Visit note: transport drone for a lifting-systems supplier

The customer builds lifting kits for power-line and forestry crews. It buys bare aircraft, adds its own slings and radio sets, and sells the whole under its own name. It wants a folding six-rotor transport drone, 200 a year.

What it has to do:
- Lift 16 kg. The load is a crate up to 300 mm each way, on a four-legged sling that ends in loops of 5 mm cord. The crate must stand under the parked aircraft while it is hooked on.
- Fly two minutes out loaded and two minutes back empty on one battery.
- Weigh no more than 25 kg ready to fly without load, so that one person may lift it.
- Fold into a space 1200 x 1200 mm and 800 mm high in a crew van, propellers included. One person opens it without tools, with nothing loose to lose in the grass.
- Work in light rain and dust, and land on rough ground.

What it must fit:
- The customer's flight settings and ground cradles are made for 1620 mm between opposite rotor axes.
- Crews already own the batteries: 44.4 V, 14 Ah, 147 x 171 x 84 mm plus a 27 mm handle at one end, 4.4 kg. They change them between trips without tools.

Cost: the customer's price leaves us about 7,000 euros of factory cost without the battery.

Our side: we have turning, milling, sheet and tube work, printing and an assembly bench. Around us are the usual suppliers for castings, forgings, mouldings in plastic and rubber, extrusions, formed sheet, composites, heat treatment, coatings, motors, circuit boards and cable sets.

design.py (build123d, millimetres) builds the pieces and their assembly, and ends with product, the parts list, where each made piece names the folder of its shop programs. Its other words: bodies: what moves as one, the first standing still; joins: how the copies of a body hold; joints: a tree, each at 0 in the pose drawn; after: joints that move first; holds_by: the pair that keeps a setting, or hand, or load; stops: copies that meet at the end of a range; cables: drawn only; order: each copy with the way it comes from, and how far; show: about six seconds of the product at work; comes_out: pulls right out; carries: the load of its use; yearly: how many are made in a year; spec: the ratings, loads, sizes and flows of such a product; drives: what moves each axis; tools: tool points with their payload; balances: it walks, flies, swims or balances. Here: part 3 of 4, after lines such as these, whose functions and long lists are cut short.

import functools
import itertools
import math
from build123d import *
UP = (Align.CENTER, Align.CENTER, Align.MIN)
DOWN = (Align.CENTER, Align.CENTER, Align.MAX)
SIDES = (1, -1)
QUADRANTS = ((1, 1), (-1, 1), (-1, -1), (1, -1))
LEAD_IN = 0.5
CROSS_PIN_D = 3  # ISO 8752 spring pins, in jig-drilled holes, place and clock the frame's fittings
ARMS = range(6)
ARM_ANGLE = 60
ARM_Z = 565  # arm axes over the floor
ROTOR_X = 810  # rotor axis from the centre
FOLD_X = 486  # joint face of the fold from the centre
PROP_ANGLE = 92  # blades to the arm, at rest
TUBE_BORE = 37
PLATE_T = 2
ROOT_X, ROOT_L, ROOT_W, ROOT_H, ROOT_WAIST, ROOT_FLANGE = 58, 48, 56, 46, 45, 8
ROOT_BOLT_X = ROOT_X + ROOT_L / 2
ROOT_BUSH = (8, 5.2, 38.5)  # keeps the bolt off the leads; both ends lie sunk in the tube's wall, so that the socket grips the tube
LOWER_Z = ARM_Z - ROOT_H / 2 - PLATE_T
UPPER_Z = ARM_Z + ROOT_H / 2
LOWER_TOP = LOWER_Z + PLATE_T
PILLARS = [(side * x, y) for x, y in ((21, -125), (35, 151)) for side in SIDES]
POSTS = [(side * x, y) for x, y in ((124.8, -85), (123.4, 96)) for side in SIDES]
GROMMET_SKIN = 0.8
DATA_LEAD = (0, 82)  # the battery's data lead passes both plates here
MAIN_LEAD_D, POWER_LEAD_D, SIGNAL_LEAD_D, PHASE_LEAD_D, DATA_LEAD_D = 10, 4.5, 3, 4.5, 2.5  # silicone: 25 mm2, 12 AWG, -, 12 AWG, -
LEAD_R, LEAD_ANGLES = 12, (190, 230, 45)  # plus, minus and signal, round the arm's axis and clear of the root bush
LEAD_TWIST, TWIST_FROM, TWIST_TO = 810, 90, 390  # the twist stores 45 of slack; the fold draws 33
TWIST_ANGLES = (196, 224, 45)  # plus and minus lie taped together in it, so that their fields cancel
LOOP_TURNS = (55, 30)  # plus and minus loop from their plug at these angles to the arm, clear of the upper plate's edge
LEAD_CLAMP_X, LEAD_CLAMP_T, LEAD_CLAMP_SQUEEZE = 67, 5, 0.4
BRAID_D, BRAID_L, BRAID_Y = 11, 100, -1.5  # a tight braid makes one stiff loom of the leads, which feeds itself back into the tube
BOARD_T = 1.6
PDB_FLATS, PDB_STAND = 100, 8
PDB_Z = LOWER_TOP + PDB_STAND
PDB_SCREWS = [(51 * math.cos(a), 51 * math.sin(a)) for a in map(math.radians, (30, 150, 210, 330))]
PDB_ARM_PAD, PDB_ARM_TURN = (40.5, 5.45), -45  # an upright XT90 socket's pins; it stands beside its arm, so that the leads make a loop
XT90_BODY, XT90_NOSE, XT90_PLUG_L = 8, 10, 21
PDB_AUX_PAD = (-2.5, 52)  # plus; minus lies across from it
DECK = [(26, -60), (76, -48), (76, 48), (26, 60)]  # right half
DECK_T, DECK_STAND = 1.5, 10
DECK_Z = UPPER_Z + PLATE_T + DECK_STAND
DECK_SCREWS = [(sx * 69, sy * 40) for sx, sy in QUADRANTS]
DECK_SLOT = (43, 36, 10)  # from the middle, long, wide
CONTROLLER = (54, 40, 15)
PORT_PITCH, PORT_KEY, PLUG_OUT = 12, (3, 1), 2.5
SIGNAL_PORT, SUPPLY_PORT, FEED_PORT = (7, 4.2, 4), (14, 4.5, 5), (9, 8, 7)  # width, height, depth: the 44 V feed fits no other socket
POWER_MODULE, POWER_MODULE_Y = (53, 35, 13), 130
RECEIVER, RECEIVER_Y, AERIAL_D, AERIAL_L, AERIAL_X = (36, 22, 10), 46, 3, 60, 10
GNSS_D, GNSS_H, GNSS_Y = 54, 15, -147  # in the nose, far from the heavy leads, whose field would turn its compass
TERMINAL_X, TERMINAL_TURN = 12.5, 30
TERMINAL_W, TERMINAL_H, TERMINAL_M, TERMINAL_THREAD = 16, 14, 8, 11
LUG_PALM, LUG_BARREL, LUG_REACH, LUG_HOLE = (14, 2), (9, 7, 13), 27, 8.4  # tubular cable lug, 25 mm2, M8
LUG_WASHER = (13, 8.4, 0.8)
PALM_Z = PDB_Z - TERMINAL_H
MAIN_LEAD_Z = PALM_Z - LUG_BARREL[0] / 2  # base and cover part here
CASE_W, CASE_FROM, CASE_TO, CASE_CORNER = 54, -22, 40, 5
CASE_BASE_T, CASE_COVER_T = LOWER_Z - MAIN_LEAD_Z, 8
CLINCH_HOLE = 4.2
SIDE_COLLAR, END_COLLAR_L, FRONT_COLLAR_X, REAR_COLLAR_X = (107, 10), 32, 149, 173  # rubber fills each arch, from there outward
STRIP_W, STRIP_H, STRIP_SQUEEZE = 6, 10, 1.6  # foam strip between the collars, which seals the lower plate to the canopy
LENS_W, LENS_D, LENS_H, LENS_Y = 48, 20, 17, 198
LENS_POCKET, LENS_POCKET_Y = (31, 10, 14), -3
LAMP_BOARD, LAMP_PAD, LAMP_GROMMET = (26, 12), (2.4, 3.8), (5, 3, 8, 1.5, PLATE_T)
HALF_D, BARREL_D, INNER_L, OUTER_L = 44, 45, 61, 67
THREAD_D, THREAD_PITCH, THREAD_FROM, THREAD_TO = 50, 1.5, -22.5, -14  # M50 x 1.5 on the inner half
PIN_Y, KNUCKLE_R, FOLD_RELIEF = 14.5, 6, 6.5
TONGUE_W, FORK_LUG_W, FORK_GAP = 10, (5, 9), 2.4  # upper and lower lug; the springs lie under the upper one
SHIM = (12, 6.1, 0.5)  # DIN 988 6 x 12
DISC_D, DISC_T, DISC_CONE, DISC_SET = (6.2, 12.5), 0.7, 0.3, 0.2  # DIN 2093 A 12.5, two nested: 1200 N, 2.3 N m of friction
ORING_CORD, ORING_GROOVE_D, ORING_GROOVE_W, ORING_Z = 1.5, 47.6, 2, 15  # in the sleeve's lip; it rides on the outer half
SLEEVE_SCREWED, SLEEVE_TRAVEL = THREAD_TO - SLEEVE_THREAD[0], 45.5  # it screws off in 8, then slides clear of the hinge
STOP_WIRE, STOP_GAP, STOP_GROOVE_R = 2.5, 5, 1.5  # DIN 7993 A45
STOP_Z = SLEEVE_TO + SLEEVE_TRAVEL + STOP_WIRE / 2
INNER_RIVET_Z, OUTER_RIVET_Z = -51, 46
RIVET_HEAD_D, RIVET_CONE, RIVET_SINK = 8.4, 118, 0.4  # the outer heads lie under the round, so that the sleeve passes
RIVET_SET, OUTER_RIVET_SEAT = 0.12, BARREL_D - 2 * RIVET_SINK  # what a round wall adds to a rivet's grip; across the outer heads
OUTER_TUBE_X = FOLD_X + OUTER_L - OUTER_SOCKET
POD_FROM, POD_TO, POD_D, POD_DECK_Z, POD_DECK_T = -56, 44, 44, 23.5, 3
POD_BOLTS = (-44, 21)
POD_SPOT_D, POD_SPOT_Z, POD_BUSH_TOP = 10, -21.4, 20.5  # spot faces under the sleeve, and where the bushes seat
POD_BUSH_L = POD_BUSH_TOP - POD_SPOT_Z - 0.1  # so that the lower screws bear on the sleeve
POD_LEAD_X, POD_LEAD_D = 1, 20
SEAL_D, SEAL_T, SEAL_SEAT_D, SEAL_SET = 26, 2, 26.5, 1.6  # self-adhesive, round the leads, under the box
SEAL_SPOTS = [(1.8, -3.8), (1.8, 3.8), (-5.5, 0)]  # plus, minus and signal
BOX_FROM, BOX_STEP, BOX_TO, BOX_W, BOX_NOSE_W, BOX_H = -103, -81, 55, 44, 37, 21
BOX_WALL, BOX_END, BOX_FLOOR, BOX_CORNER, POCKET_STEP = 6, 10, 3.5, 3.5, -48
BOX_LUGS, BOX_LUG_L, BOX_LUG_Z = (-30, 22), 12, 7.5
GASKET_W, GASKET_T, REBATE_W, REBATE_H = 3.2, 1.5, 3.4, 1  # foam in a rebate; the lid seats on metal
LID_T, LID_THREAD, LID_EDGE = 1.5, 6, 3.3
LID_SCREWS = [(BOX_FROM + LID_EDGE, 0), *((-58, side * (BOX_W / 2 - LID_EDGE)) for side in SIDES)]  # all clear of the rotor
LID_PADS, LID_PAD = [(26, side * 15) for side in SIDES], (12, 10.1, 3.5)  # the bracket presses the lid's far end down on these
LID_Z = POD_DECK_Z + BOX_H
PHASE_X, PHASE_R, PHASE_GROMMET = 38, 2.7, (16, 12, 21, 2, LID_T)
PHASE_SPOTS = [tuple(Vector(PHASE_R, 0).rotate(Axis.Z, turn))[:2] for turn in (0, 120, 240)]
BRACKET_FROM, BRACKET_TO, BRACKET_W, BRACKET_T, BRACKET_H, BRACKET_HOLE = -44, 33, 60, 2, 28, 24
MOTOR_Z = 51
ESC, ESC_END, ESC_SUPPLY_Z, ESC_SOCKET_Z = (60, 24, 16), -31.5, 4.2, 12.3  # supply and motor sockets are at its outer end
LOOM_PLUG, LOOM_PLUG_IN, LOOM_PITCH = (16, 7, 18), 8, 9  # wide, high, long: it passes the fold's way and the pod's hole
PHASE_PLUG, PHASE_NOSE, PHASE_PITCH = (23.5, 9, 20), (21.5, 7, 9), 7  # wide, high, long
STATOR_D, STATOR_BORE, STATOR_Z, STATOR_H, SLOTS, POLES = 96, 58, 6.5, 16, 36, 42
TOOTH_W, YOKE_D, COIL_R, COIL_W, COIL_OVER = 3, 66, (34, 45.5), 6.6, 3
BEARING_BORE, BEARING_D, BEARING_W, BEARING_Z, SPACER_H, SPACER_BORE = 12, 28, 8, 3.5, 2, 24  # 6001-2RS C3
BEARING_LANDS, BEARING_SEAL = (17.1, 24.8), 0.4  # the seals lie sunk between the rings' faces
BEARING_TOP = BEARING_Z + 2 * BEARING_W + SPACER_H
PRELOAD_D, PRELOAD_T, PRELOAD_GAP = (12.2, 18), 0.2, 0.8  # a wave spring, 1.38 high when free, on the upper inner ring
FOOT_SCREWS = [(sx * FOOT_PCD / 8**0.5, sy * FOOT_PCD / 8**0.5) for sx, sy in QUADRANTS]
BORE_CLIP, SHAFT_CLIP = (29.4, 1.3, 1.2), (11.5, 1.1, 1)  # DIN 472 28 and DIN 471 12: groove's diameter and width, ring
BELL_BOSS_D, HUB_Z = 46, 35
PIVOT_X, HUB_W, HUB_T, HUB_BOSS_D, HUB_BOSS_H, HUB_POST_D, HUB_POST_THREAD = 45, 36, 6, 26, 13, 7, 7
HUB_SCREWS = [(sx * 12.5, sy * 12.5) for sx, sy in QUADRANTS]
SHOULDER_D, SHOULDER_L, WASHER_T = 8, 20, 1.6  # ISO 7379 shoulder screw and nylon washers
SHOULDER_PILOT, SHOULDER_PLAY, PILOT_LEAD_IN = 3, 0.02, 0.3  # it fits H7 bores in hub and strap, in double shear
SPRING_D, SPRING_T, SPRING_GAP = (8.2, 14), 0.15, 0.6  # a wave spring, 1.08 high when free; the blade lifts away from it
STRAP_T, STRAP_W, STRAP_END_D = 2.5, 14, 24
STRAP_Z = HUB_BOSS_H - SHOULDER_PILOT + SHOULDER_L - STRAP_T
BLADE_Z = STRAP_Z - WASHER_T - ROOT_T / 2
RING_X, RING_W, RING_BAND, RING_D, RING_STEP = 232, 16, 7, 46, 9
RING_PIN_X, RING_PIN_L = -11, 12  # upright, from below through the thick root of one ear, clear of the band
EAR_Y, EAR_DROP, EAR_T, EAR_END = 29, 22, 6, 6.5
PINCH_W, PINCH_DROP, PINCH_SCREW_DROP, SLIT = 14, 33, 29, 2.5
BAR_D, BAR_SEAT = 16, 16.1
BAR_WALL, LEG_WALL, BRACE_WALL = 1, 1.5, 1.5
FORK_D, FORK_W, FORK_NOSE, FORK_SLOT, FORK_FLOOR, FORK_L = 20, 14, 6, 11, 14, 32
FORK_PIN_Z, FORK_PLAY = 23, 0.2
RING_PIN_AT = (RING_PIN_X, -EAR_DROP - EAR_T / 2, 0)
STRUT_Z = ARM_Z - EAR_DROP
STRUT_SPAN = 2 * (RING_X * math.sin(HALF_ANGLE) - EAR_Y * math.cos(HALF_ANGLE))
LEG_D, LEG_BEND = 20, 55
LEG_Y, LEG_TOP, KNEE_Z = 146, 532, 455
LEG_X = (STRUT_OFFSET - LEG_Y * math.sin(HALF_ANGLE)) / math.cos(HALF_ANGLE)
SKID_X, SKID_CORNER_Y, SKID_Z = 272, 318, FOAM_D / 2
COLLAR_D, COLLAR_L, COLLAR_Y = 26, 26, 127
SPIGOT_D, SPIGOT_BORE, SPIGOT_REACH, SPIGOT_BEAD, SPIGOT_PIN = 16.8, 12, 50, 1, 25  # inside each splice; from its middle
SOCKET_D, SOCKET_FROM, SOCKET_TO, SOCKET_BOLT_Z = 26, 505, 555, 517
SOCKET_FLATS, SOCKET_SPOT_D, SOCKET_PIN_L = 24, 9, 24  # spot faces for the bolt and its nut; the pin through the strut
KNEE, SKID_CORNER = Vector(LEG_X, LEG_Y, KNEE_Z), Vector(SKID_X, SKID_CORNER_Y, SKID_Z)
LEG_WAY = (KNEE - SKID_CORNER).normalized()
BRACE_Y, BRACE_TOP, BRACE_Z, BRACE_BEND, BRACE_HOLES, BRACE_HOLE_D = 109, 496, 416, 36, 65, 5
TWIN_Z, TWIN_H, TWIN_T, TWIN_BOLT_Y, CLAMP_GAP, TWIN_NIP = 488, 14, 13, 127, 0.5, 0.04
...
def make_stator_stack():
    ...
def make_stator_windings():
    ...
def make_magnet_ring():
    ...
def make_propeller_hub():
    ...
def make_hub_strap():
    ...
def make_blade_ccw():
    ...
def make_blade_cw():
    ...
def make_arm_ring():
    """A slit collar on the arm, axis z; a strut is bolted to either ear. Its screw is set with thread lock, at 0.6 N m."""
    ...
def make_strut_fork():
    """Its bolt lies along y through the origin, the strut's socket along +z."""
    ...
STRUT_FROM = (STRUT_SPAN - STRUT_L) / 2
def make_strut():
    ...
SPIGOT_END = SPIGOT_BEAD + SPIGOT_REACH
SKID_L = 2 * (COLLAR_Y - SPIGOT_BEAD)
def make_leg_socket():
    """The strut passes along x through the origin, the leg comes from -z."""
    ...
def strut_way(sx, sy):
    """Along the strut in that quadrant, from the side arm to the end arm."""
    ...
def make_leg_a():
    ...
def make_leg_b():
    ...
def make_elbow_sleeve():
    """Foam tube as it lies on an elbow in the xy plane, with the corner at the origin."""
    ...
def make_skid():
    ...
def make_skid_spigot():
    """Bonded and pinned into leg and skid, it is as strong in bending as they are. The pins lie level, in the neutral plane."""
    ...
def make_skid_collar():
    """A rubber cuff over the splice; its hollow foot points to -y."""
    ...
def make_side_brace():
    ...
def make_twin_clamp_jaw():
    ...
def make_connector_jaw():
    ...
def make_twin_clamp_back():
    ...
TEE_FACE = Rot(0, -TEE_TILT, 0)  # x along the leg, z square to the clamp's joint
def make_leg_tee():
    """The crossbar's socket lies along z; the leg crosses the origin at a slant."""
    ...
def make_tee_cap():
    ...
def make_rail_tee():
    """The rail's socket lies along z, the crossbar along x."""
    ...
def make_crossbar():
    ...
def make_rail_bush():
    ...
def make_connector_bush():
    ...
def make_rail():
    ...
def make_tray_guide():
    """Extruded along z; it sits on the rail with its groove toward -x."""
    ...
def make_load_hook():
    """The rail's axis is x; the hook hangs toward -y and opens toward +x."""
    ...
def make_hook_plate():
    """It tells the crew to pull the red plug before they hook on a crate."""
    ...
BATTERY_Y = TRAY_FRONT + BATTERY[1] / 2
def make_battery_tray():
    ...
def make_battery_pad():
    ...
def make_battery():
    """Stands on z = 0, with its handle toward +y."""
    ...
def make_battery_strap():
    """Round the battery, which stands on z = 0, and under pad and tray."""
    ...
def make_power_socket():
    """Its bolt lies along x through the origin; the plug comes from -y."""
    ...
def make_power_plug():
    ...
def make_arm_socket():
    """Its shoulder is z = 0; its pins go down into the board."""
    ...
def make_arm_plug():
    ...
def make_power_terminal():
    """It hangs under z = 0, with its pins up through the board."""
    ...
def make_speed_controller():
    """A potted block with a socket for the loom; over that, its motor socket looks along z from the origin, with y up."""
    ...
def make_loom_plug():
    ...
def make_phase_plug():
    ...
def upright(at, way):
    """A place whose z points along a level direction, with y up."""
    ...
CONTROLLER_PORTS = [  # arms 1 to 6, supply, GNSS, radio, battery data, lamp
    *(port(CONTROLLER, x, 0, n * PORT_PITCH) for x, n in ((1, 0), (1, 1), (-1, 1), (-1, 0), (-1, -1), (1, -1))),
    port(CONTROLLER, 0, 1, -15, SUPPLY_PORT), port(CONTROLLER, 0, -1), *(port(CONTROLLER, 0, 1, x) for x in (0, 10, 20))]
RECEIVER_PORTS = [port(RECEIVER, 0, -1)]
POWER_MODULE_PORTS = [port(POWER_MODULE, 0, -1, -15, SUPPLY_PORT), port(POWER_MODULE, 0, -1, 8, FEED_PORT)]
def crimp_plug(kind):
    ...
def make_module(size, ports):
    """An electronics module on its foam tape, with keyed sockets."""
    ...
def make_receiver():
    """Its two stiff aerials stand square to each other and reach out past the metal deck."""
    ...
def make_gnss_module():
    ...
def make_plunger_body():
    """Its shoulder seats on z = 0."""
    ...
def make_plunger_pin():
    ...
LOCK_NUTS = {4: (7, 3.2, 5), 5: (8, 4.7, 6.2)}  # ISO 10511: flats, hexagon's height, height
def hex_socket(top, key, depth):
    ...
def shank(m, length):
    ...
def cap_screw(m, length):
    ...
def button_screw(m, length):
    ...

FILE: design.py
@functools.cache
def lock_nut(m):
    flats, body, h = LOCK_NUTS[m]
    with BuildPart() as nut:
        with BuildSketch():
            RegularPolygon(flats / 2, 6, major_radius=False)
        extrude(amount=body)
        Cylinder(0.46 * flats, h, align=UP)
        Hole(m / 2)
    return nut.part


def make_clinch_nut():
    """M3; its shank points to -z."""
    with BuildPart() as nut:
        revolve(half_section([(CLINCH_HOLE, -0.9), (CLINCH_HOLE, 0), (6.3, 0), (6.3, 1.5)], [(3, -0.9), (3, 1.5)]), Axis.Z)
    return nut.part


def make_cable_lug():
    """Its palm lies on z = 0, and its barrel points along y."""
    (width, thick), (d, bore, barrel) = LUG_PALM, LUG_BARREL
    with BuildPart() as lug:
        with BuildSketch():
            Circle(width / 2)
            Rectangle(width, width / 2, align=(Align.CENTER, Align.MIN))
            Circle(LUG_HOLE / 2, mode=Mode.SUBTRACT)
        extrude(amount=thick)
        for y, size, corner in ((width / 2, LUG_PALM, 0.4), (LUG_REACH - barrel, (d, d), d / 2 - 0.02)):
            with BuildSketch(Plane.XZ.offset(-y)):
                RectangleRounded(*size, corner, align=(Align.CENTER, Align.MIN))
        loft()
        with Locations(facing((0, LUG_REACH, d / 2), (0, 1, 0))):
            Cylinder(d / 2, barrel, align=DOWN)
            sink(bore, barrel)
    return lug.part


def countersunk_screw(m, length):
    """ISO 10642; z = 0 is the top of its head."""
    with BuildPart() as screw:
        revolve(half_section([*shank(m, length)[:2], (m, -0.62 * m), (2.24 * m, 0)]), Axis.Z)
        hex_socket(0, 0.6 * m, 0.4 * m)
    return screw.part


def make_blade_bolt():
    shoulder = SHOULDER_D - SHOULDER_PLAY
    with BuildPart() as screw:
        revolve(half_section([(4.8, -11), (6, -10.4), (6, -2.6), (4.58, -2.6), (4.58, 0), (shoulder, 0), (shoulder, SHOULDER_L),
            (13, SHOULDER_L), (13, SHOULDER_L + 5), (12, SHOULDER_L + 5.5)]), Axis.Z)
        hex_socket(SHOULDER_L + 5.5, 4, 3.3)
    return screw.part

def wave_spring(diameters, thickness, height):
    """Three waves, at their working height."""
    rise, turns = (height - thickness) / 2, [math.radians(10 * n) for n in range(36)]
    rims = [Edge.make_spline([(d / 2 * math.cos(a), d / 2 * math.sin(a), rise + rise * math.cos(3 * a)) for a in turns], periodic=True)
        for d in diameters]
    with BuildPart() as spring:
        extrude(Face.make_surface_from_curves(*rims), amount=thickness, dir=(0, 0, 1))
    return spring.part


def make_fold_spring():
    """Unloaded, on its outer edge."""
    bore, d = DISC_D
    with BuildPart() as spring:
        revolve(half_section([(d, 0), (d, DISC_T)], [(bore, DISC_CONE), (bore, DISC_CONE + DISC_T)]), Axis.Z)
    return spring.part


def make_bearing_outer_ring():
    """With its balls and seals."""
    inner, outer = BEARING_LANDS
    with BuildPart() as ring:
        add(make_tube(BEARING_D, inner + 0.6, BEARING_W))
        with Locations(facing((0, 0, 0), (0, 0, -1)), (0, 0, BEARING_W)):
            sink(outer, BEARING_SEAL)
    return ring.part


def make_rivet(wall, flush=False):
    """A 4 mm dome or countersunk blind rivet, as set."""
    grip = wall + RIVET_SET
    head = [(4, -1.3), (RIVET_HEAD_D, 0)] if flush else [(4, 0), (RIVET_HEAD_D, 0), (RIVET_HEAD_D, 0.6), (5.4, 1.4), (2.5, 1.7)]
    with BuildPart() as rivet:
        revolve(half_section([(4.3, -grip - 4), (5.8, -grip - 1.6), (4, -grip), *head]), Axis.Z)
    return rivet.part


@functools.cache
def spring_pin(length):
    """As it sits in its hole, from z = 0 down."""
    with BuildPart() as pin:
        revolve(half_section([(CROSS_PIN_D - 0.6, -length), (CROSS_PIN_D, 0.6 - length), (CROSS_PIN_D, -0.6), (CROSS_PIN_D - 0.6, 0)],
            [(CROSS_PIN_D - 1.2, -length), (CROSS_PIN_D - 1.2, 0)]), Axis.Z)
        Box(0.36, CROSS_PIN_D, length, align=(Align.CENTER, Align.MAX, Align.MAX), mode=Mode.SUBTRACT)
    return pin.part


def make_lid_pad():
    with BuildPart() as pad:
        Cone(LID_PAD[1] / 2, LID_PAD[0] / 2, LID_PAD[2], align=DOWN)
    return pad.part


def make_standoff(length):
    with BuildPart() as standoff:
        with BuildSketch():
            RegularPolygon(5.5 / 2, 6, major_radius=False, rotation=30)
            Circle(3 / 2, mode=Mode.SUBTRACT)
        extrude(amount=length)
    return standoff.part


def make_grommet(hole, bore, flange, lip, panel, spots=(), lead_d=0):
    """With spots it is a blind one, whose skin is pierced there and hugs the leads."""
    with BuildPart() as grommet:
        revolve(half_section([(flange - lip, -panel - lip), (flange, -panel), (hole, -panel), (hole, 0), (flange, 0), (flange - lip, lip)],
            [(bore, -panel - lip), (bore, lip)]), Axis.Z)
        if spots:
            with BuildSketch(Plane.XY.offset(lip)):
                Circle(bore / 2)
                holes(spots, lead_d)
            extrude(amount=-GROMMET_SKIN)
    return grommet.part


def make_tube_plug():
    bore = BAR_D - 2 * BRACE_WALL
    with BuildPart() as plug:
        revolve(half_section([(bore - 2, -10), (bore + 0.5, -9), (bore + 0.5, -2), (bore, -1), (bore, 0), (BAR_D, 0), (BAR_D, 1),
            (BAR_D - 2, 2)], [(bore - 4, -10), (bore - 4, 0), (0, 0), (0, 2)]), Axis.Z)
    return plug.part


def make_o_ring():
    with BuildPart() as ring:
        Torus((BARREL_D + ORING_CORD) / 2, ORING_CORD / 2)
    return ring.part


def make_stop_ring():
    gap = math.degrees(2 * math.asin(STOP_GAP / BARREL_D))
    with BuildPart() as ring:
        Torus(BARREL_D / 2, STOP_WIRE / 2, major_angle=360 - gap, rotation=(0, 0, gap / 2), align=None)
    return ring.part


def make_shaft_circlip():
    seat, _, thick = SHAFT_CLIP
    with BuildPart() as ring:
        with BuildSketch():
            with Locations((0, 0.35)):
                Circle(seat / 2 + 1.45)
            with Locations((-3.35, -6.2), (3.35, -6.2)):
                Circle(1.9)
                Circle(0.85, mode=Mode.SUBTRACT)
            Circle(seat / 2, mode=Mode.SUBTRACT)
            Rectangle(3.3, seat, align=(Align.CENTER, Align.MAX), mode=Mode.SUBTRACT)
        extrude(amount=thick)
    return ring.part


def make_bore_circlip():
    seat, _, thick = BORE_CLIP
    with BuildPart() as ring:
        with BuildSketch():
            Circle(seat / 2)
            with Locations((0, -0.6)):
                Circle(seat / 2 - 2.3, mode=Mode.SUBTRACT)
            with Locations((-4.7, -11), (4.7, -11)):
                Circle(2.1)
                Circle(1, mode=Mode.SUBTRACT)
            Rectangle(5.4, seat, align=(Align.CENTER, Align.MAX), mode=Mode.SUBTRACT)
        extrude(amount=thick)
    return ring.part


# Places

X, Y, Z = Vector(1, 0, 0), Vector(0, 1, 0), Vector(0, 0, 1)
FLIP, OVER = Rot(180, 0, 0), Rot(0, 180, 0)
ALONG = Plane((0, 0, 0), Y, X).location  # a section's z along the arm, its y up
ON_ARM = [Rot(0, 0, ARM_ANGLE * k) * Pos(0, 0, ARM_Z) for k in ARMS]
ON_ROOT = [arm * Pos(ROOT_X, 0, 0) * ALONG for arm in ON_ARM]
SIDE_ARMS = (0, 3)
END_ARMS = {1: REAR_COLLAR_X, 2: REAR_COLLAR_X, 4: FRONT_COLLAR_X, 5: FRONT_COLLAR_X}  # where their collars begin
ON_STRIP = [Pos(0, 0, LOWER_TOP), Pos(0, 0, LOWER_TOP + STRIP_H) * OVER]  # a side's strip, and its like on the other side
ON_CASE = Pos(0, 0, MAIN_LEAD_Z) * CASE_TURN
ON_LUG = [Pos(0, 0, PALM_Z) * terminal * OVER for terminal in TERMINALS]
ON_RING = [arm * Pos(RING_X, 0, 0) * ALONG for arm in ON_ARM]
ON_FOLD = [arm * Pos(FOLD_X, 0, 0) * Rot(0, 90, 0) for arm in ON_ARM]
ON_HINGE = [fold * facing((0, PIN_Y, 0), -X) for fold in ON_FOLD]  # z up
ON_POD = [arm * Pos(ROTOR_X, 0, 0) for arm in ON_ARM]
ON_LID = [pod * Pos(0, 0, LID_Z + LID_T) for pod in ON_POD]
ON_ESC = [pod * Pos(ESC_END, 0, POD_DECK_Z + BOX_FLOOR + ESC_SOCKET_Z) * ALONG for pod in ON_POD]
ON_LOOM_PLUG = [esc * Pos(0, ESC_SUPPLY_Z - ESC_SOCKET_Z, -LOOM_PLUG_IN) for esc in ON_ESC]
ON_MOTOR = [pod * Pos(0, 0, MOTOR_Z) for pod in ON_POD]
ON_BEARING = [motor * Pos(0, 0, z) for motor in ON_MOTOR for z in (BEARING_Z, BEARING_TOP - BEARING_W)]
ON_BELL = [motor * Rot(0, 0, PROP_ANGLE) for motor in ON_MOTOR]
ON_HUB = [bell * Pos(0, 0, HUB_Z) for bell in ON_BELL]
ON_PIVOT = [hub * Rot(0, 0, turn) * Pos(PIVOT_X, 0, 0) for hub in ON_HUB for turn in (0, 180)]
CCW = [k % 2 == 0 for k in ARMS]  # neighbours turn against each other, so every other rotor has mirrored blades


def mirrored(vector, sx, sy):
    return Vector(sx * vector.X, sy * vector.Y, vector.Z)


ON_STRUT = [upright((sx * RING_X, sy * EAR_Y, STRUT_Z), strut_way(sx, sy)) for sx, sy in QUADRANTS]
ON_FORK = [place for strut in ON_STRUT for place in (strut, strut * Pos(0, 0, STRUT_SPAN) * Rot(0, 180, 0))]
ON_LEG_SOCKET = [Plane((sx * LEG_X, sy * LEG_Y, STRUT_Z), strut_way(sx, sy), Z).location for sx, sy in QUADRANTS]
ON_ELBOW = [Plane(mirrored(SKID_CORNER, sx, sy), -sy * Y, (-sy * Y).cross(mirrored(LEG_WAY, sx, sy))).location for sx, sy in QUADRANTS]
ON_SPLICE = [upright((sx * SKID_X, sy * COLLAR_Y, SKID_Z), sy * Y) for sx, sy in QUADRANTS]  # z toward the leg
ON_TEE = [Plane(mirrored(BAR_END, sx, sy), mirrored(LEG_WAY, 0, sy), -sx * X).location for sx, sy in QUADRANTS]
ON_TEE_CAP = [tee * TEE_FACE * Plane((0, 0, 0), Y, -X).location for tee in ON_TEE]
ON_RAIL_TEE = [Plane((sx * RAIL_X, sy * BAR_END.Y, BAR_Z), sx * X, -sy * Y).location for sx, sy in QUADRANTS]
ON_RAIL = [upright((sx * RAIL_X, 0, BAR_Z), -sx * Y) for sx in SIDES]
ON_HOOK = [upright((sx * RAIL_X, sy * HOOK_Y, BAR_Z), -sy * X) for sx, sy in QUADRANTS]  # they open toward the middle
ON_KEEPER = [hook * Plane((KEEPER_X, KEEPER_Y, 0), Z, -Y).location for hook in ON_HOOK]  # z down
ON_GUIDE_SIDE = Plane((GUIDE_OUT, (GUIDE_UNDER + GUIDE_TOP) / 2, 0), Z, X).location
ON_TWIN = [Plane((sx * LEG_X, sy * TWIN_BOLT_Y, TWIN_Z), s * sx * X, s * sx * sy * Z).location for sx, sy in QUADRANTS for s in SIDES]
PLUG_CORNER = 1  # the quadrant whose clamp carries the power connector
ON_PLAIN_JAW = [jaw for n, jaw in enumerate(ON_TWIN[::2]) if n != PLUG_CORNER]
ON_PLUG = Pos(-LEG_X - TWIN_T, TWIN_BOLT_Y, TWIN_Z)
ON_ARM_PLUG = [Rot(0, 0, ARM_ANGLE * k + PDB_ARM_TURN) * Pos(PDB_ARM_PAD[0], 0, PDB_Z + BOARD_T + XT90_BODY) * Rot(0, 0, 90) for k in ARMS]
ON_PLUNGER = [Pos(sx * (RAIL_X + LOCK_X), LOCK_Y, BAR_Z + GUIDE_TOP) for sx in SIDES]
ON_BATTERY = Pos(0, BATTERY_Y, TRAY_Z + TRAY_T + PAD_T)
ON_LAMP_BOARD = upright((0, LENS_Y + LENS_POCKET_Y - LENS_POCKET[1] / 2, LOWER_Z - LENS_POCKET[2] + LAMP_BOARD[1] / 2), Y)
DECK_TOP, UPPER_TOP = DECK_Z + DECK_T, UPPER_Z + PLATE_T
ON_CONTROLLER, ON_RECEIVER, ON_POWER_MODULE = Pos(0, 0, DECK_TOP), Pos(0, RECEIVER_Y, DECK_TOP), Pos(0, POWER_MODULE_Y, UPPER_TOP)
PORTS = [(name, module * place, kind) for name, module, ports in (("Flight controller-1", ON_CONTROLLER, CONTROLLER_PORTS),
    ("Receiver-1", ON_RECEIVER, RECEIVER_PORTS), ("Power module-1", ON_POWER_MODULE, POWER_MODULE_PORTS)) for place, kind in ports]
ON_PORT = [place for _, place, _ in PORTS]


def ports_of(wanted):
    return [place for _, place, kind in PORTS if kind == wanted]


def beside(d, z, sides=SIDES):
    """On either side of a round piece, looking out along y."""
    return [facing((0, side * d / 2, z), side * Y) for side in sides]


BRACKET_SCREWS = [Pos(x, 0, 0) * place for place in beside(BRACKET_W, POD_DECK_Z + BOX_LUG_Z) for x in BOX_LUGS]


def above(points, z):
    return [Pos(x, y, z) for x, y in points]


def below(points, z):
    return [Pos(x, y, z) * FLIP for x, y in points]


def copies(piece, places, *within):
    """The piece at each place, or at each of the further places within each."""
    return [place * inner * piece for place in places for inner in within or [Location()]]


if __name__ == "__main__":
    assembly = Compound(children=[
        Pos(0, 0, LOWER_Z) * make_lower_plate(),  # Lower plate-1
        Pos(0, 0, UPPER_Z) * make_upper_plate(),  # Upper plate-1
        *copies(make_root_socket(), ON_ROOT),  # Root socket
        *copies(button_screw(4, 10), below(ROOT_SCREW_PLACES, LOWER_Z) + above(ROOT_SCREW_PLACES, UPPER_TOP)),  # Root screw
        *copies(cap_screw(5, 60), above(ROOT_BOLT_PLACES, UPPER_TOP)),  # Root bolt
        *copies(lock_nut(5), below(ROOT_BOLT_PLACES, LOWER_Z)),  # Root nut
        *copies(make_pillar(), above(PILLARS, LOWER_TOP)),  # Pillar
        *copies(button_screw(3, 8), below(PILLARS, LOWER_Z) + above(PILLARS, UPPER_TOP)),  # Pillar screw
        *copies(make_canopy_post(), [Pos(x, y, LOWER_TOP) * Rot(0, 0, 0 if x > 0 else 180) for x, y in POSTS]),  # Canopy post
        *copies(button_screw(3, 8), below(POSTS, LOWER_Z)),  # Post screw
        CANOPY_PLACE * make_canopy(),  # Canopy-1
        *copies(button_screw(3, 10), CANOPY_SCREWS),  # Canopy screw
        *copies(make_side_collar(), [ON_ARM[k] * Pos(SIDE_COLLAR[0], 0, 0) * ALONG for k in SIDE_ARMS]),  # Side collar
        *copies(make_end_collar(), [ON_ARM[k] * Pos(x, 0, 0) * ALONG for k, x in END_ARMS.items()]),  # End collar
        ON_STRIP[0] * canopy_strip(-90),  # Nose strip-1
        *copies(canopy_strip(-30), ON_STRIP),  # Front strip
        *copies(canopy_strip(30), ON_STRIP),  # Rear strip
        ON_STRIP[0] * canopy_strip(90),  # Tail strip-1
        Pos(0, LENS_Y, LOWER_Z) * make_lens(),  # Lamp lens-1
        ON_LAMP_BOARD * make_lamp_board(),  # Lamp board-1
        *copies(button_screw(3, 8), above(LENS_SCREW_PLACES, LOWER_TOP)),  # Lens screw
        Pos(*LAMP_LEAD, LOWER_TOP) * make_grommet(*LAMP_GROMMET),  # Lamp grommet-1
        *copies(make_grommet(*LAMP_GROMMET), [Pos(*DATA_LEAD, z + PLATE_T) for z in (LOWER_Z, UPPER_Z)]),  # Data grommet
        Pos(0, 0, PDB_Z) * make_power_board(),  # Power board-1
        *copies(make_power_terminal(), [Pos(0, 0, PDB_Z) * terminal for terminal in TERMINALS]),  # Power terminal
        *copies(make_cable_lug(), ON_LUG),  # Cable lug
        *copies(make_tube(*LUG_WASHER), ON_LUG, Pos(0, 0, LUG_PALM[1])),  # Lug washer
        *copies(button_screw(TERMINAL_M, 12), ON_LUG, Pos(0, 0, LUG_PALM[1] + LUG_WASHER[2])),  # Lug screw
        ON_CASE * OVER * make_terminal_base(),  # Terminal base-1
        ON_CASE * make_terminal_cover(),  # Terminal cover-1
        *copies(make_clinch_nut(), above(CASE_SCREW_PLACES, LOWER_TOP)),  # Cover nut
        *copies(button_screw(3, 20), below(CASE_SCREW_PLACES, MAIN_LEAD_Z - CASE_COVER_T)),  # Cover screw
        *copies(make_arm_socket(), ON_ARM_PLUG),  # Arm socket
        *copies(make_arm_plug(), ON_ARM_PLUG),  # Arm plug
        *copies(make_standoff(PDB_STAND), above(PDB_SCREWS, PDB_Z - PDB_STAND)),  # Board standoff
        *copies(button_screw(3, 6), below(PDB_SCREWS, LOWER_Z)),  # Standoff screw
        *copies(button_screw(3, 5), above(PDB_SCREWS, PDB_Z + BOARD_T)),  # Board screw
        Pos(0, 0, DECK_Z) * make_deck(),  # Deck-1
        *copies(make_standoff(DECK_STAND), above(DECK_SCREWS, UPPER_TOP)),  # Deck standoff
        *copies(button_screw(3, 6), below(DECK_SCREWS, UPPER_Z) + above(DECK_SCREWS, DECK_TOP)),  # Deck screw
        ON_CONTROLLER * make_module(CONTROLLER, CONTROLLER_PORTS),  # Flight controller-1
        Pos(0, GNSS_Y, UPPER_TOP) * make_gnss_module(),  # GNSS module-1
        ON_RECEIVER * make_receiver(),  # Receiver-1
        ON_POWER_MODULE * make_module(POWER_MODULE, POWER_MODULE_PORTS),  # Power module-1
        *copies(crimp_plug(SIGNAL_PORT), ports_of(SIGNAL_PORT)),  # Signal plug
        *copies(crimp_plug(SUPPLY_PORT), ports_of(SUPPLY_PORT)),  # Supply plug
        *copies(crimp_plug(FEED_PORT), ports_of(FEED_PORT)),  # Feed plug
        *copies(make_inner_tube(), ON_ROOT),  # Inner tube
        *copies(make_root_bush(), ON_ARM, Pos(ROOT_BOLT_X, 0, -ROOT_BUSH[2] / 2)),  # Root bush
        *copies(make_lead_clamp(), ON_ARM, Pos(LEAD_CLAMP_X, 0, 0) * ALONG),  # Lead clamp
        *copies(make_arm_ring(), ON_RING),  # Arm ring
        *copies(spring_pin(RING_PIN_L), ON_RING, facing(RING_PIN_AT, -Y)),  # Ring pin
        *copies(cap_screw(3, 14), ON_RING, facing((PINCH_W / 2, -PINCH_SCREW_DROP, 0), X)),  # Ring screw
        *copies(make_inner_fold_half(), ON_FOLD),  # Inner fold half
        *copies(make_rivet((HALF_D - TUBE_BORE) / 2), ON_FOLD, *beside(HALF_D, INNER_RIVET_Z, [1])),  # Fold rivet
        *copies(make_rivet((HALF_D - TUBE_BORE) / 2, True), ON_FOLD, *beside(HALF_D, INNER_RIVET_Z, [-1])),  # Inner rivet
        *copies(make_outer_fold_half(), ON_FOLD),  # Outer fold half
        *copies(make_rivet((OUTER_RIVET_SEAT - TUBE_BORE) / 2, True), ON_FOLD, *beside(OUTER_RIVET_SEAT, OUTER_RIVET_Z)),  # Outer rivet
        *copies(make_fold_pin(), ON_HINGE),  # Fold pin
        *copies(make_tube(*SHIM), ON_HINGE, Pos(0, 0, -TONGUE_W / 2 - SHIM[2]), Pos(0, 0, TONGUE_W / 2)),  # Fold shim
        *copies(make_fold_spring(), ON_HINGE, *[Pos(0, 0, n * DISC_T - SPRING_SEAT) for n in (0, 1)]),  # Fold spring
        *copies(make_o_ring(), ON_FOLD, Pos(0, 0, ORING_Z)),  # Sleeve O-ring
        *copies(make_lock_sleeve(), ON_FOLD),  # Lock sleeve
        *copies(make_stop_ring(), ON_FOLD, Pos(0, 0, STOP_Z)),  # Stop ring
        *copies(make_outer_tube(), ON_ARM, Pos(OUTER_TUBE_X, 0, 0) * ALONG),  # Outer tube
        *copies(make_pod_sleeve(), ON_POD, ALONG),  # Pod sleeve
        *copies(make_rivet((POD_D - TUBE_BORE) / 2), ON_POD, *[Pos(x, 0, 0) * p for p in beside(POD_D, 0) for x in POD_BOLTS]),  # Pod rivet
        *copies(make_end_cap(), ON_POD, Pos(POD_TO, 0, 0) * ALONG),  # End cap
        *copies(make_lead_seal(), ON_POD, Pos(POD_LEAD_X, 0, POD_DECK_Z - (SEAL_SET + SEAL_T) / 2)),  # Lead seal
        *copies(make_controller_box(), ON_POD, Pos(0, 0, POD_DECK_Z)),  # Controller box
        *copies(make_pod_bush(), ON_POD, *above([(x, 0) for x in POD_BOLTS], POD_BUSH_TOP - POD_BUSH_L)),  # Pod bush
        *copies(button_screw(5, 12), ON_POD, *below([(x, 0) for x in POD_BOLTS], POD_SPOT_Z)),  # Pod bolt
        *copies(countersunk_screw(5, 16), ON_POD, *above([(x, 0) for x in POD_BOLTS], POD_DECK_Z + BOX_FLOOR)),  # Box screw
        *copies(make_speed_controller(), ON_ESC),  # Speed controller
        *copies(make_loom_plug(), ON_LOOM_PLUG),  # Loom plug
        *copies(make_phase_plug(), ON_ESC),  # Phase plug
        *copies(make_box_gasket(), ON_POD, Pos(0, 0, LID_Z - (REBATE_H + GASKET_T) / 2)),  # Box gasket
        *copies(make_box_lid(), ON_POD, Pos(0, 0, LID_Z)),  # Box lid
        *copies(make_grommet(*PHASE_GROMMET, PHASE_SPOTS, PHASE_LEAD_D), ON_LID, Pos(PHASE_X, 0, 0)),  # Phase grommet
        *copies(make_lid_pad(), ON_LID, *below(LID_PADS, 0)),  # Lid pad
        *copies(button_screw(3, 6), ON_LID, *above(LID_SCREWS, 0)),  # Lid screw
        *copies(make_motor_bracket(), ON_MOTOR),  # Motor bracket
        *copies(button_screw(4, 8), ON_POD, *BRACKET_SCREWS),  # Bracket screw
        *copies(button_screw(4, 10), ON_MOTOR, *below(FOOT_SCREWS, -BRACKET_T)),  # Motor screw
        *copies(make_stator_carrier(), ON_MOTOR),  # Stator carrier
        *copies(make_bearing_outer_ring(), ON_BEARING),  # Bearing outer ring
        *copies(make_tube(BEARING_LANDS[0], BEARING_BORE, BEARING_W), ON_BEARING),  # Bearing inner ring
        *copies(make_bearing_spacer(), ON_MOTOR, Pos(0, 0, BEARING_Z + BEARING_W)),  # Bearing spacer
        *copies(make_bore_circlip(), ON_MOTOR, Pos(0, 0, BEARING_TOP)),  # Bore circlip
        *copies(wave_spring(PRELOAD_D, PRELOAD_T, PRELOAD_GAP), ON_BELL, Pos(0, 0, BEARING_TOP)),  # Bearing spring
        *copies(make_stator_stack(), ON_MOTOR),  # Stator stack
        *copies(make_stator_windings(), ON_MOTOR),  # Stator windings
        *copies(make_magnet_ring(), ON_BELL),  # Magnet ring
        *copies(make_rotor_bell(), ON_BELL),  # Rotor bell
        *copies(make_rotor_shaft(), ON_BELL),  # Rotor shaft
        *copies(make_shaft_circlip(), ON_BELL, Pos(0, 0, BEARING_Z - SHAFT_CLIP[2])),  # Shaft circlip
        *copies(make_propeller_hub(), ON_HUB),  # Propeller hub
        *copies(cap_screw(4, 14), ON_HUB, *above(HUB_SCREWS, HUB_T)),  # Hub screw
        *copies(make_hub_strap(), ON_HUB, Pos(0, 0, STRAP_Z)),  # Hub strap
        *copies(button_screw(3, 8), ON_HUB, Pos(0, 0, STRAP_Z + STRAP_T)),  # Strap screw
        *copies(make_blade_bolt(), ON_PIVOT, Pos(0, 0, HUB_BOSS_H - SHOULDER_PILOT)),  # Blade bolt
        *copies(make_tube(16, 8.4, WASHER_T), ON_PIVOT, Pos(0, 0, HUB_BOSS_H + SPRING_GAP), Pos(0, 0, STRAP_Z - WASHER_T)),  # Blade washer
        *copies(wave_spring(SPRING_D, SPRING_T, SPRING_GAP), ON_PIVOT, Pos(0, 0, HUB_BOSS_H)),  # Blade spring
        *copies(make_blade_ccw(), [p for n, p in enumerate(ON_PIVOT) if CCW[n // 2]], Pos(0, 0, BLADE_Z)),  # Blade CCW
        *copies(make_blade_cw(), [p for n, p in enumerate(ON_PIVOT) if not CCW[n // 2]], Pos(0, 0, BLADE_Z)),  # Blade CW
        *copies(make_strut(), ON_STRUT, Pos(0, 0, STRUT_FROM)),  # Strut
        *copies(make_strut_fork(), ON_FORK),  # Strut fork
        *copies(spring_pin(FORK_D), ON_FORK, *beside(FORK_D, FORK_PIN_Z, [1])),  # Fork pin
        *copies(cap_screw(4, 20), ON_FORK, facing(Y * FORK_W / 2, Y)),  # Fork bolt
        *copies(lock_nut(4), ON_FORK, facing(-Y * FORK_W / 2, -Y)),  # Fork nut
        *copies(make_leg_socket(), ON_LEG_SOCKET),  # Leg socket
        *copies(spring_pin(SOCKET_PIN_L), ON_LEG_SOCKET, *beside(SOCKET_PIN_L, 0, [1])),  # Socket pin
        *copies(button_screw(4, 30), ON_LEG_SOCKET, facing((-SOCKET_FLATS / 2, 0, SOCKET_BOLT_Z - STRUT_Z), -X)),  # Leg bolt
        *copies(lock_nut(4), ON_LEG_SOCKET, facing((SOCKET_FLATS / 2, 0, SOCKET_BOLT_Z - STRUT_Z), X)),  # Leg nut
        *copies(make_leg_a(), [Location(), Rot(0, 0, 180)]),  # Leg A
        *copies(make_leg_b(), [Rot(0, 0, 180), Location()]),  # Leg B
        *copies(make_elbow_sleeve(), ON_ELBOW),  # Elbow sleeve
        *copies(make_skid(), [upright((sx * SKID_X, -SKID_L / 2, SKID_Z), Y) for sx in SIDES]),  # Skid
        *copies(make_skid_spigot(), ON_SPLICE),  # Skid spigot
        *copies(spring_pin(LEG_D), ON_SPLICE, *[facing((LEG_D / 2, 0, side * SPIGOT_PIN), X) for side in SIDES]),  # Skid pin

        *copies(make_skid_collar(), ON_SPLICE),  # Skid collar
        *copies(make_side_brace(), [Pos(sx * LEG_X, 0, 0) for sx in SIDES]),  # Side brace
        *copies(make_tube_plug(), [Pos(sx * LEG_X, sy * BRACE_Y, BRACE_TOP) for sx, sy in QUADRANTS]),  # Brace plug
        *copies(make_twin_clamp_jaw(), ON_PLAIN_JAW),  # Twin clamp jaw
        ON_TWIN[2 * PLUG_CORNER] * make_connector_jaw(),  # Connector jaw-1
        *copies(make_twin_clamp_back(), ON_TWIN[1::2]),  # Twin clamp back
        *copies(cap_screw(4, 25), ON_PLAIN_JAW, facing(X * TWIN_T, X)),  # Clamp bolt
        ON_PLUG * facing(-X * PLUG[0], -X) * cap_screw(4, 40),  # Connector bolt-1
        ON_PLUG * facing((-PLUG[0], PLUG_SCREW_Y, 0), -X) * cap_screw(3, 25),  # Connector screw-1
        ON_PLUG * facing((0, 0, 0), -X) * make_connector_bush(),  # Connector bush-1
        ON_PLUG * make_power_socket(),  # Power socket-1
        ON_PLUG * make_power_plug(),  # Power plug-1
        *copies(make_leg_tee(), ON_TEE),  # Leg tee
        *copies(spring_pin(TEE_BOSS_D), ON_TEE, facing((TEE_BOSS_D / 2, 0, TEE_PIN_Z), X)),  # Tee pin
        *copies(make_tee_cap(), ON_TEE_CAP),  # Tee cap
        *copies(cap_screw(3, 16), ON_TEE_CAP, *[facing((s * TEE_SCREW_Y, CAP_EAR, 0), Y) for s in SIDES]),  # Tee screw
        *copies(make_crossbar(), [upright((-sy * CROSSBAR_L / 2, sy * BAR_END.Y, BAR_Z), sy * X) for sy in SIDES]),  # Crossbar
        *copies(make_rail_tee(), ON_RAIL_TEE),  # Rail tee
        *copies(make_rail_bush(), ON_RAIL_TEE, *above([(s * RAIL_TEE_BOLT, 0) for s in SIDES], RAIL_NIP - BAR_D / 2)),  # Rail bush
        *copies(button_screw(4, 25), ON_RAIL_TEE, *below([(s * RAIL_TEE_BOLT, 0) for s in SIDES], -BAR_D / 2)),  # Rail screw
        *copies(make_rivet(RAIL_GRIP), ON_RAIL_TEE, facing((TEE_BOSS_D / 2, 0, RAIL_RIVET_Z), X)),  # Rail rivet
        *copies(make_rail(), ON_RAIL, Pos(0, 0, -RAIL_L / 2)),  # Rail
        *copies(make_tray_guide(), ON_RAIL),  # Tray guide
        *copies(make_load_hook(), ON_HOOK),  # Load hook
        *copies(cap_screw(4, 35), ON_HOOK, facing(-Y * HOOK_SEAT, -Y)),  # Hook bolt
        Pos(0, 0, TRAY_Z) * make_battery_tray(),  # Battery tray-1
        ON_BATTERY * Pos(0, 0, -PAD_T) * make_battery_pad(),  # Battery pad-1
        ON_BATTERY * make_battery(),  # Battery-1
        *copies(make_battery_strap(), [ON_BATTERY * Pos(sx * BELT_X, 0, 0) for sx in SIDES]),  # Battery strap
        *copies(make_plunger_body(), ON_PLUNGER),  # Plunger body
        *copies(make_plunger_pin(), ON_PLUNGER),  # Plunger pin
        *copies(make_plunger_body(), ON_KEEPER),  # Keeper body
        *copies(make_plunger_pin(), ON_KEEPER),  # Keeper pin
        *copies(make_hook_plate(), ON_RAIL, ON_GUIDE_SIDE),  # Hook plate
    ])


# The product

def made(name, material, finish, **more):
    return {name: {"folder": name.lower().replace(" ", "_"), "material": material, "finish": finish, **more}}


def bought(names, kind, finish="blackened steel", **more):
    return {name: {"bought": kind, "finish": finish, **more} for name in names.split(", ")}


def thread(male, d, pitch, z0, z1):
    return [{"male": male, "d": d, "pitch": pitch, "from": [0, 0, z0], "to": [0, 0, z1]}]


def of(name, k, each=1):
    """The copies of a piece that belong to the k-th arm, corner or side."""
    return [f"{name}-{k * each + n + 1}" for n in range(each)]


def one(name, k=0):
    return f"{name}-{k + 1}"


def blade(k, n):
    return one("Blade CCW" if CCW[k] else "Blade CW", k // 2 * 2 + n)


def leg(corner):
    return one("Leg B" if corner % 2 else "Leg A", corner // 2)


def at_clamp(plain, special, corner):
    """The twin clamp that carries the power connector has a jaw and a bolt of its own."""
    return one(special) if corner == PLUG_CORNER else one(plain, corner - (corner > PLUG_CORNER))


def jaw(corner):
    return at_clamp("Twin clamp jaw", "Connector jaw", corner)


def arm_collar(k):
    return one("Side collar", SIDE_ARMS.index(k)) if k in SIDE_ARMS else one("End collar", list(END_ARMS).index(k))


def at(place, x=0, y=0, z=0):
    return [round(v, 3) for v in (place * Pos(x, y, z)).position]


def toward(place, x=0, y=0, z=0):
    return [round(v, 5) for v in ((place * Pos(x, y, z)).position - place.position).normalized()]


def put(names, way=None, travel=0, **more):
    names = [names] if isinstance(names, str) else names
    return {"put": names, **({"from": list(way), "travel": travel} if way else {}), **more}


def grouped(name, steps, way=None, travel=0):
    return [{"group": name, "steps": steps}, put("@" + name, way, travel)]


def motor_steps(k):
    rings = lambda n: [one("Bearing outer ring", 2 * k + n), one("Bearing inner ring", 2 * k + n)]
    bell = [put(one("Rotor bell", k)), put(one("Rotor shaft", k), Z, 40), put(one("Magnet ring", k), -Z, 8)]
    return [
        put(one("Stator carrier", k)), put(rings(0), Z, 25), put(one("Bearing spacer", k), Z, 20), put(rings(1), Z, 15),
        put(one("Bore circlip", k), Z, 8), put(one("Bearing spring", k), Z, 8),
        put([one("Stator stack", k), one("Stator windings", k)], Z, 30), *grouped(f"bell {k + 1}", bell, Z, 35),
        put(one("Shaft circlip", k), -Z, 8), put(one("Motor bracket", k), -Z, 10), put(of("Motor screw", k, 4), -Z, 45)]


def arm_steps(k):
    """The loom is made on the bench, with its twist, braid, lead clamp and plugs. After the pod bolts a cord draws it in from the root,
    slim plug first, while root and tip are still open. The lid hangs on the motor's tails while their plug is mated in the open box;
    its screws lie clear of motor and bracket."""
    out, side = Vector(toward(ON_ARM[k], x=1)), Vector(toward(ON_ARM[k], y=1))
    pairs = lambda name, each: [put(of(name, 2 * k + n, each), way * side, 15) for n, way in enumerate(SIDES)]
    shims, lid = of("Fold shim", k, 2), [put(one("Box lid", k)), put(one("Phase grommet", k), Z, 6), put(of("Lid pad", k, 2), Z, 6)]
    return [
        put(one("Inner fold half", k)), put(one("Inner tube", k), -out, 40), put(one("Fold rivet", k), side, 12),
        put(one("Inner rivet", k), -side, 12), put(one("Arm ring", k), -out, 200), put(one("Ring pin", k), -Z, 16),
        put(one("Ring screw", k), side, 45), put(shims[0], side, 20), put(one("Outer fold half", k), out, 15), put(shims[1], side, 20),
        *(put(spring, side, 20) for spring in of("Fold spring", k, 2)), put(one("Fold pin", k), Z, 40),
        *grouped(f"sleeve {k + 1}", [put(one("Lock sleeve", k)), put(one("Sleeve O-ring", k), out, 6)], out, 95),
        put(one("Stop ring", k), out, 10), put(one("Outer tube", k), out, 50), *pairs("Outer rivet", 1),
        put(one("Pod sleeve", k), out, 100), put(of("Pod bush", k, 2), -Z, 45), *pairs("Pod rivet", 2), put(of("Pod bolt", k, 2), -Z, 20),
        put(one("Root bush", k), Z, 45), put(one("Lead clamp", k), -out, 18), put(arm_collar(k), -out, 150),
        put(one("End cap", k), out, 12), put(one("Lead seal", k), Z, 5), put(one("Controller box", k), Z, 10),
        put(of("Box screw", k, 2), Z, 40), put(one("Speed controller", k), Z, 25),
        put(one("Loom plug", k), path=[list(out * (LOOM_PLUG_IN + PHASE_NOSE[2] + 1)), [0, 0, BOX_H]]),
        put(one("Phase plug", k), path=[list(out * (PHASE_NOSE[2] + 1)), [0, 0, BOX_H]]),
        put(one("Box gasket", k), Z, 5), *grouped(f"lid {k + 1}", lid, Z, 8), *grouped(f"motor {k + 1}", motor_steps(k), Z, 30),
        *pairs("Bracket screw", 2), put(of("Lid screw", k, 3), Z, 12)]


def propeller_steps(k):
    washers = of("Blade washer", k, 4)
    return [put(one("Propeller hub", k), Z, 10), put(of("Hub screw", k, 4), Z, 40), put(of("Blade spring", k, 2), Z, 20),
        put(washers[::2], Z, 20), put([blade(k, 0), blade(k, 1)], Z, 25), put(washers[1::2], Z, 10), put(one("Hub strap", k), Z, 10),
        put(one("Strap screw", k), Z, 12), put(of("Blade bolt", k, 2), Z, 35)]


def strut_steps(n):
    way = strut_way(*QUADRANTS[n])
    steps = [put(one("Strut", n)), put(one("Leg socket", n), way, 60), put(one("Socket pin", n), toward(ON_LEG_SOCKET[n], y=1), 30),
        put(one("Strut fork", 2 * n), -way, 25), put(one("Strut fork", 2 * n + 1), way, 25), put(of("Fork pin", n, 2), Z, 25)]
    return [*grouped(f"strut {n + 1}", steps, way.cross(Z) * math.prod(QUADRANTS[n]), 40), put(of("Fork bolt", n, 2), Z, 45),
        put(of("Fork nut", n, 2), -Z, 12)]


def hoop_steps(side):
    steps = [put(one("Skid", side))]
    for n in (n for n, (sx, _) in enumerate(QUADRANTS) if sx == SIDES[side]):
        way = Y * QUADRANTS[n][1]
        steps += [put(one("Skid spigot", n), way, SPIGOT_END + 5), put(one("Skid collar", n), way, SPIGOT_END + COLLAR_L),
            *grouped(f"leg {n + 1}", [put(leg(n)), put(one("Elbow sleeve", n), along=leg(n))], way, SPIGOT_END + 5),
            put(of("Skid pin", n, 2), toward(ON_SPLICE[n], x=1), 25)]
    return steps


def platform_steps():
    steps = []
    for side, sx in enumerate(SIDES):
        corners = [n for n in range(4) if QUADRANTS[n][0] == sx]
        rail = [put(one("Rail", side)), *(put(one("Rail tee", n), Y * QUADRANTS[n][1], 25) for n in corners),
            put([one("Rail rivet", n) for n in corners], sx * X, 12),
                put(one("Tray guide", side), Z, 10), put([one("Load hook", n) for n in corners], -Z, 10),
                put([one("Hook bolt", n) for n in corners], -Z, 60),
                put([one(piece, n) for n in corners for piece in ("Keeper body", "Keeper pin")], -Z, 15),
                put(one("Hook plate", side), sx * X, 10)]
        steps.append({"group": f"rail {side + 1}", "steps": rail})
    steps += [put(one("Crossbar", 0)), put(["@rail 1"], -Y, 20), put(["@rail 2"], -Y, 20), put(one("Crossbar", 1), -Y, 20)]
    for n, (sx, sy) in enumerate(QUADRANTS):
        steps += [put(of("Rail bush", n, 2), sy * Y, 20), put(of("Rail screw", n, 2), sy * Y, 30), put(one("Leg tee", n), sx * X, 25),
            put(one("Tee pin", n), toward(ON_TEE[n], x=1), 25)]
    return steps


def gear_steps():
    steps = [*grouped("platform", platform_steps()), *grouped("left hoop", hoop_steps(0), X, 30),
        *grouped("right hoop", hoop_steps(1), -X, 30)]
    for n, cap in enumerate(ON_TEE_CAP):
        steps += [put(one("Tee cap", n), toward(cap, y=1), 20), put(of("Tee screw", n, 2), toward(cap, y=1), 22)]
    return steps


def brace_steps(side):
    out, corners = X * SIDES[side], [n for n in range(4) if QUADRANTS[n][0] == SIDES[side]]
    steps = [put([one("Twin clamp back", n) for n in corners], -out, 20),
             *grouped(f"brace {side + 1}", [put(one("Side brace", side)), put([one("Brace plug", n) for n in corners], Z, 12)], out, 20),
             put([jaw(n) for n in corners], out, 20)]
    if PLUG_CORNER in corners:
        steps += [put(["Power socket-1", "Power plug-1"], out, 10), put("Connector bush-1", out, 20), put("Connector screw-1", out, 30)]
    return [*steps, put([at_clamp("Clamp bolt", "Connector bolt", n) for n in corners], out, 45)]


def lead(d, colour, *stops):
    """A cable through (body, place, point, direction) stops."""
    return {"d": d, "finish": f"{colour} rubber",
        "through": [[body, at(place, *point), toward(place, *way)] for body, place, point, way in stops]}


def arm_leads(k):
    arm, pod, outer = ON_ARM[k], ON_POD[k], f"outer arm {k + 1}"
    out, back, up, down = (1, 0, 0), (-1, 0, 0), (0, 0, 1), (0, 0, -1)
    esc, bend, plug_end = POD_DECK_Z + BOX_FLOOR + ESC_SUPPLY_Z, 3 * POWER_LEAD_D, ESC_END - LOOM_PLUG_IN + LOOM_PLUG[2]

    def twisted(angle):
        steps, lean = LEAD_TWIST // 90, math.radians(LEAD_TWIST) * LEAD_R / (TWIST_TO - TWIST_FROM)
        for n in range(steps + 1):
            turn, x = angle + 90 * n, TWIST_FROM + (TWIST_TO - TWIST_FROM) * n / steps
            point, way = Vector(x, LEAD_R, 0), Vector(1, 0, lean * (0 < n < steps))
            yield "frame", arm, tuple(point.rotate(Axis.X, turn)), tuple(way.rotate(Axis.X, turn))

    def over_fold(y, z):
        return [(body, arm, (FOLD_X + x, BRAID_Y + y, z), out)
            for body, x in (("frame", -BRAID_L / 2), ("frame", -20), (outer, 20), (outer, BRAID_L / 2))]

    def through_arm(n, in_braid, past_bush, pole):
        """In the pod the lead turns up through the seal and back into its plug."""
        (x, y), radius = SEAL_SPOTS[n], 3.1 * LEAD_SIZES[n]
        turn_z = esc - radius
        turn_x = POD_LEAD_X + x - math.sqrt(radius**2 - (POD_DECK_Z - SEAL_SET / 2 - turn_z) ** 2)
        turn = [(outer, pod, (turn_x + radius * math.sin(a), y, turn_z - radius * math.cos(a)), (math.cos(a), 0, math.sin(a)))
            for a in map(math.radians, range(0, 181, 45))]
        return [*(("frame", arm, (x, *LEAD_SPOTS[n]), out) for x in (LEAD_CLAMP_X, LEAD_CLAMP_X + LEAD_CLAMP_T)), *twisted(TWIST_ANGLES[n]),
            *over_fold(*in_braid), (outer, pod, (POD_BOLTS[0], *past_bush), out), *turn, (outer, pod, (plug_end, pole, esc), back)]

    leads = [lead(BRAID_D, "black", *over_fold(0, 0))]
    for n, (s, colour) in enumerate(zip(SIDES, ("red", "black"))):
        top, way = Vector(*ARM_PINS[n], at(ON_ARM_PLUG[k], z=XT90_PLUG_L)[2] - ARM_Z), X.rotate(Axis.Z, LOOP_TURNS[n])
        loop = [(top, up), (top + (way + Z) * bend, way), (top + way * 2 * bend, down)]
        leads.append(lead(POWER_LEAD_D, colour, *(("frame", arm, tuple(p), tuple(w)) for p, w in loop),
            *through_arm(n, (0, -s * POWER_LEAD_D / 2), (-s * 7, esc - 2 * bend), -s * LOOM_PITCH / 2)))
    x, y, _ = at(ON_PORT[k])
    start = [("frame", ON_PORT[k], (0, 0, PLUG_OUT), up), ("frame", Location(), (math.copysign(DECK_SLOT[0], x), y, DECK_Z - 2), down),
        ("frame", arm, (ROOT_X, *LEAD_SPOTS[2]), out)]
    leads.append(lead(SIGNAL_LEAD_D, "white", *start, *through_arm(2, (-3.2, 0), (-7, 11), 0)))
    for n, (x, y) in enumerate(sorted(PHASE_SPOTS, key=lambda spot: spot[1]), -1):
        leads.append(lead(PHASE_LEAD_D, "black", (outer, ON_ESC[k], (n * PHASE_PITCH, 0, PHASE_PLUG[2]), up),
            (outer, pod, (PHASE_X + x - bend, n * PHASE_LEAD_D, LID_Z - bend), out),
            *((outer, pod, (PHASE_X + x, y, z), up) for z in (LID_Z, MOTOR_Z + STATOR_Z - COIL_OVER))))
    return leads


def body_leads():
    def wire(d, colour, *stops, start="frame", body="frame"):
        return lead(d, colour, *[(body if n else start, Location(), tuple(point), tuple(way)) for n, (point, way) in enumerate(stops)])

    up, down, aft, fore = Z, -Z, Y, -Y
    plug_x, plug_end, socket_end = -LEG_X - TWIN_T - PLUG[0] / 2, TWIN_BOLT_Y - PLUG_EYE - PLUG[1], TWIN_BOLT_Y - PLUG_EYE + PLUG[1]
    supply_in, gnss_in, radio_in, data_in, lamp_out, radio_out, supply_out, feed_in = (Vector(at(p, z=PLUG_OUT)) for p in ON_PORT[6:])
    bend, inward, leads = 3.2 * MAIN_LEAD_D, Vector(toward(ON_CASE, y=-1)), []
    paired = Vector(MAIN_LEAD_D / 2 + LEAD_IN, ROOT_BOLT_X, -MAIN_LEAD_D)  # the battery leads run side by side under a root nut

    def from_pack(d, colour, z):
        return wire(d, colour, ((-BATTERY[0] / 2, plug_end - bend - 12, z - 25), -X), ((plug_x + bend, plug_end - bend - 4, z - 3), -X),
            ((plug_x, plug_end, z), aft), start="tray", body="plug")

    def round_leg(z):
        return [((plug_x, socket_end, z), aft), ((plug_x + bend, socket_end + bend, z + 3), X)]

    for n, (s, colour) in enumerate(zip(SIDES, ("red", "black"))):
        leads += [from_pack(MAIN_LEAD_D, colour, TWIN_Z + s * POLE_Z), wire(MAIN_LEAD_D, colour, *round_leg(TWIN_Z + s * POLE_Z),
            (at(ON_CASE, s * paired.X, paired.Y, paired.Z), inward + Z / 4),
            *((at(ON_CASE, s * TERMINAL_X, y), inward) for y in (CASE_TO, LUG_REACH)))]
        x, y = s * PDB_AUX_PAD[0], PDB_AUX_PAD[1]
        leads.append(wire(1.6, colour, ((x, y, PDB_Z + BOARD_T), up), ((x, y, UPPER_Z - 2), up), ((x + 2, 61, UPPER_TOP + 5), aft),
            (feed_in + X * x / 2, aft)))
    leads += [from_pack(DATA_LEAD_D, "white", TWIN_Z), wire(DATA_LEAD_D, "white", *round_leg(TWIN_Z),
        ((-25, DATA_LEAD[1] + 30, 510), X - Y), ((*DATA_LEAD, LOWER_Z - 2), up), ((*DATA_LEAD, UPPER_TOP + 2), up),
        ((2, 58, data_in.Z + 6), fore), ((6, 38, data_in.Z + 6), fore), (data_in, fore))]
    for n, colour in enumerate(("red", "white", "black"), -1):
        x, y = n * LAMP_GROMMET[1] / 4, LAMP_LEAD[1] + 0.3 - 0.9 * (n == 0)
        leads.append(wire(1, colour, (lamp_out + X * n, aft), ((24 + n, 45, DECK_TOP + 5), aft), ((31 + n, 145, UPPER_TOP + 5), aft),
            ((x, y, LOWER_TOP + 2), down), ((x, y, LOWER_Z - 0.5), down),
            (at(ON_LAMP_BOARD, -n * LAMP_PAD[0], LAMP_PAD[1], BOARD_T), fore)))
    leads.append(wire(2.5, "black", (supply_out, fore), ((-24, 66, supply_in.Z - 2), fore), ((-24, 40, supply_in.Z), fore),
        (supply_in, fore)))
    leads.append(wire(2, "white", (radio_out, fore), (radio_in, fore)))
    leads.append(wire(3, "black", ((0, GNSS_Y + GNSS_D / 2, UPPER_TOP + 5), aft), ((0, DECK[0][1] - 5, DECK_TOP + 3), aft), (gnss_in, aft)))
    return leads


ALUMINIUM, HIGH_TENSILE, SHEET, BLACK = "aluminium 6061-T6", "aluminium 7075-T6", "aluminium 5052-H32", "#2a2a2c anodised"
MOTOR = "frameless outrunner motor 9616, 36 slots, 42 poles, 160 rpm/V, 44.4 V, 3 N m at 50 A, 6 N m at 100 A peak"
CONNECTOR = ("anti-spark battery connector, 2 poles with 10 mm contacts and 4 data pins, keyed, with two mounting eyes, "
    "60 V, 250 A, 600 A for 10 s")
PACK = ("lithium polymer battery pack 12S in a hard case, 44.4 V, 14 Ah, 25 C, 40 C for 10 s, with 400 A fuse, thermistor and "
    "protection board that reports current, charge and temperature")
PLUNGER = "spring-loaded short index plunger M6 with pull ring, pin 4, travel 4, with rest position"
KEEPER = "spring-loaded short index plunger M6 with pull ring, pin 4, travel 4, without rest position"  # it can't be left open
STRIP = f"self-adhesive closed-cell EPDM foam strip {STRIP_W} x {STRIP_H}, {{}} long"
SPRING_PIN = "slotted spring pin ISO 8752 3 x {}, heavy duty, 6.32 kN"
CRIMP_PLUGS = [(one(name, n), module, place, kind[2])
    for name, kind in (("Signal plug", SIGNAL_PORT), ("Supply plug", SUPPLY_PORT), ("Feed plug", FEED_PORT))
    for n, (module, place, _) in enumerate(p for p in PORTS if p[2] == kind)]
SLEEVE_TURN = 360 * SLEEVE_SCREWED / THREAD_PITCH
PINS = ("left pin", "right pin")
KEEPERS = [f"keeper {n + 1}" for n in range(4)]
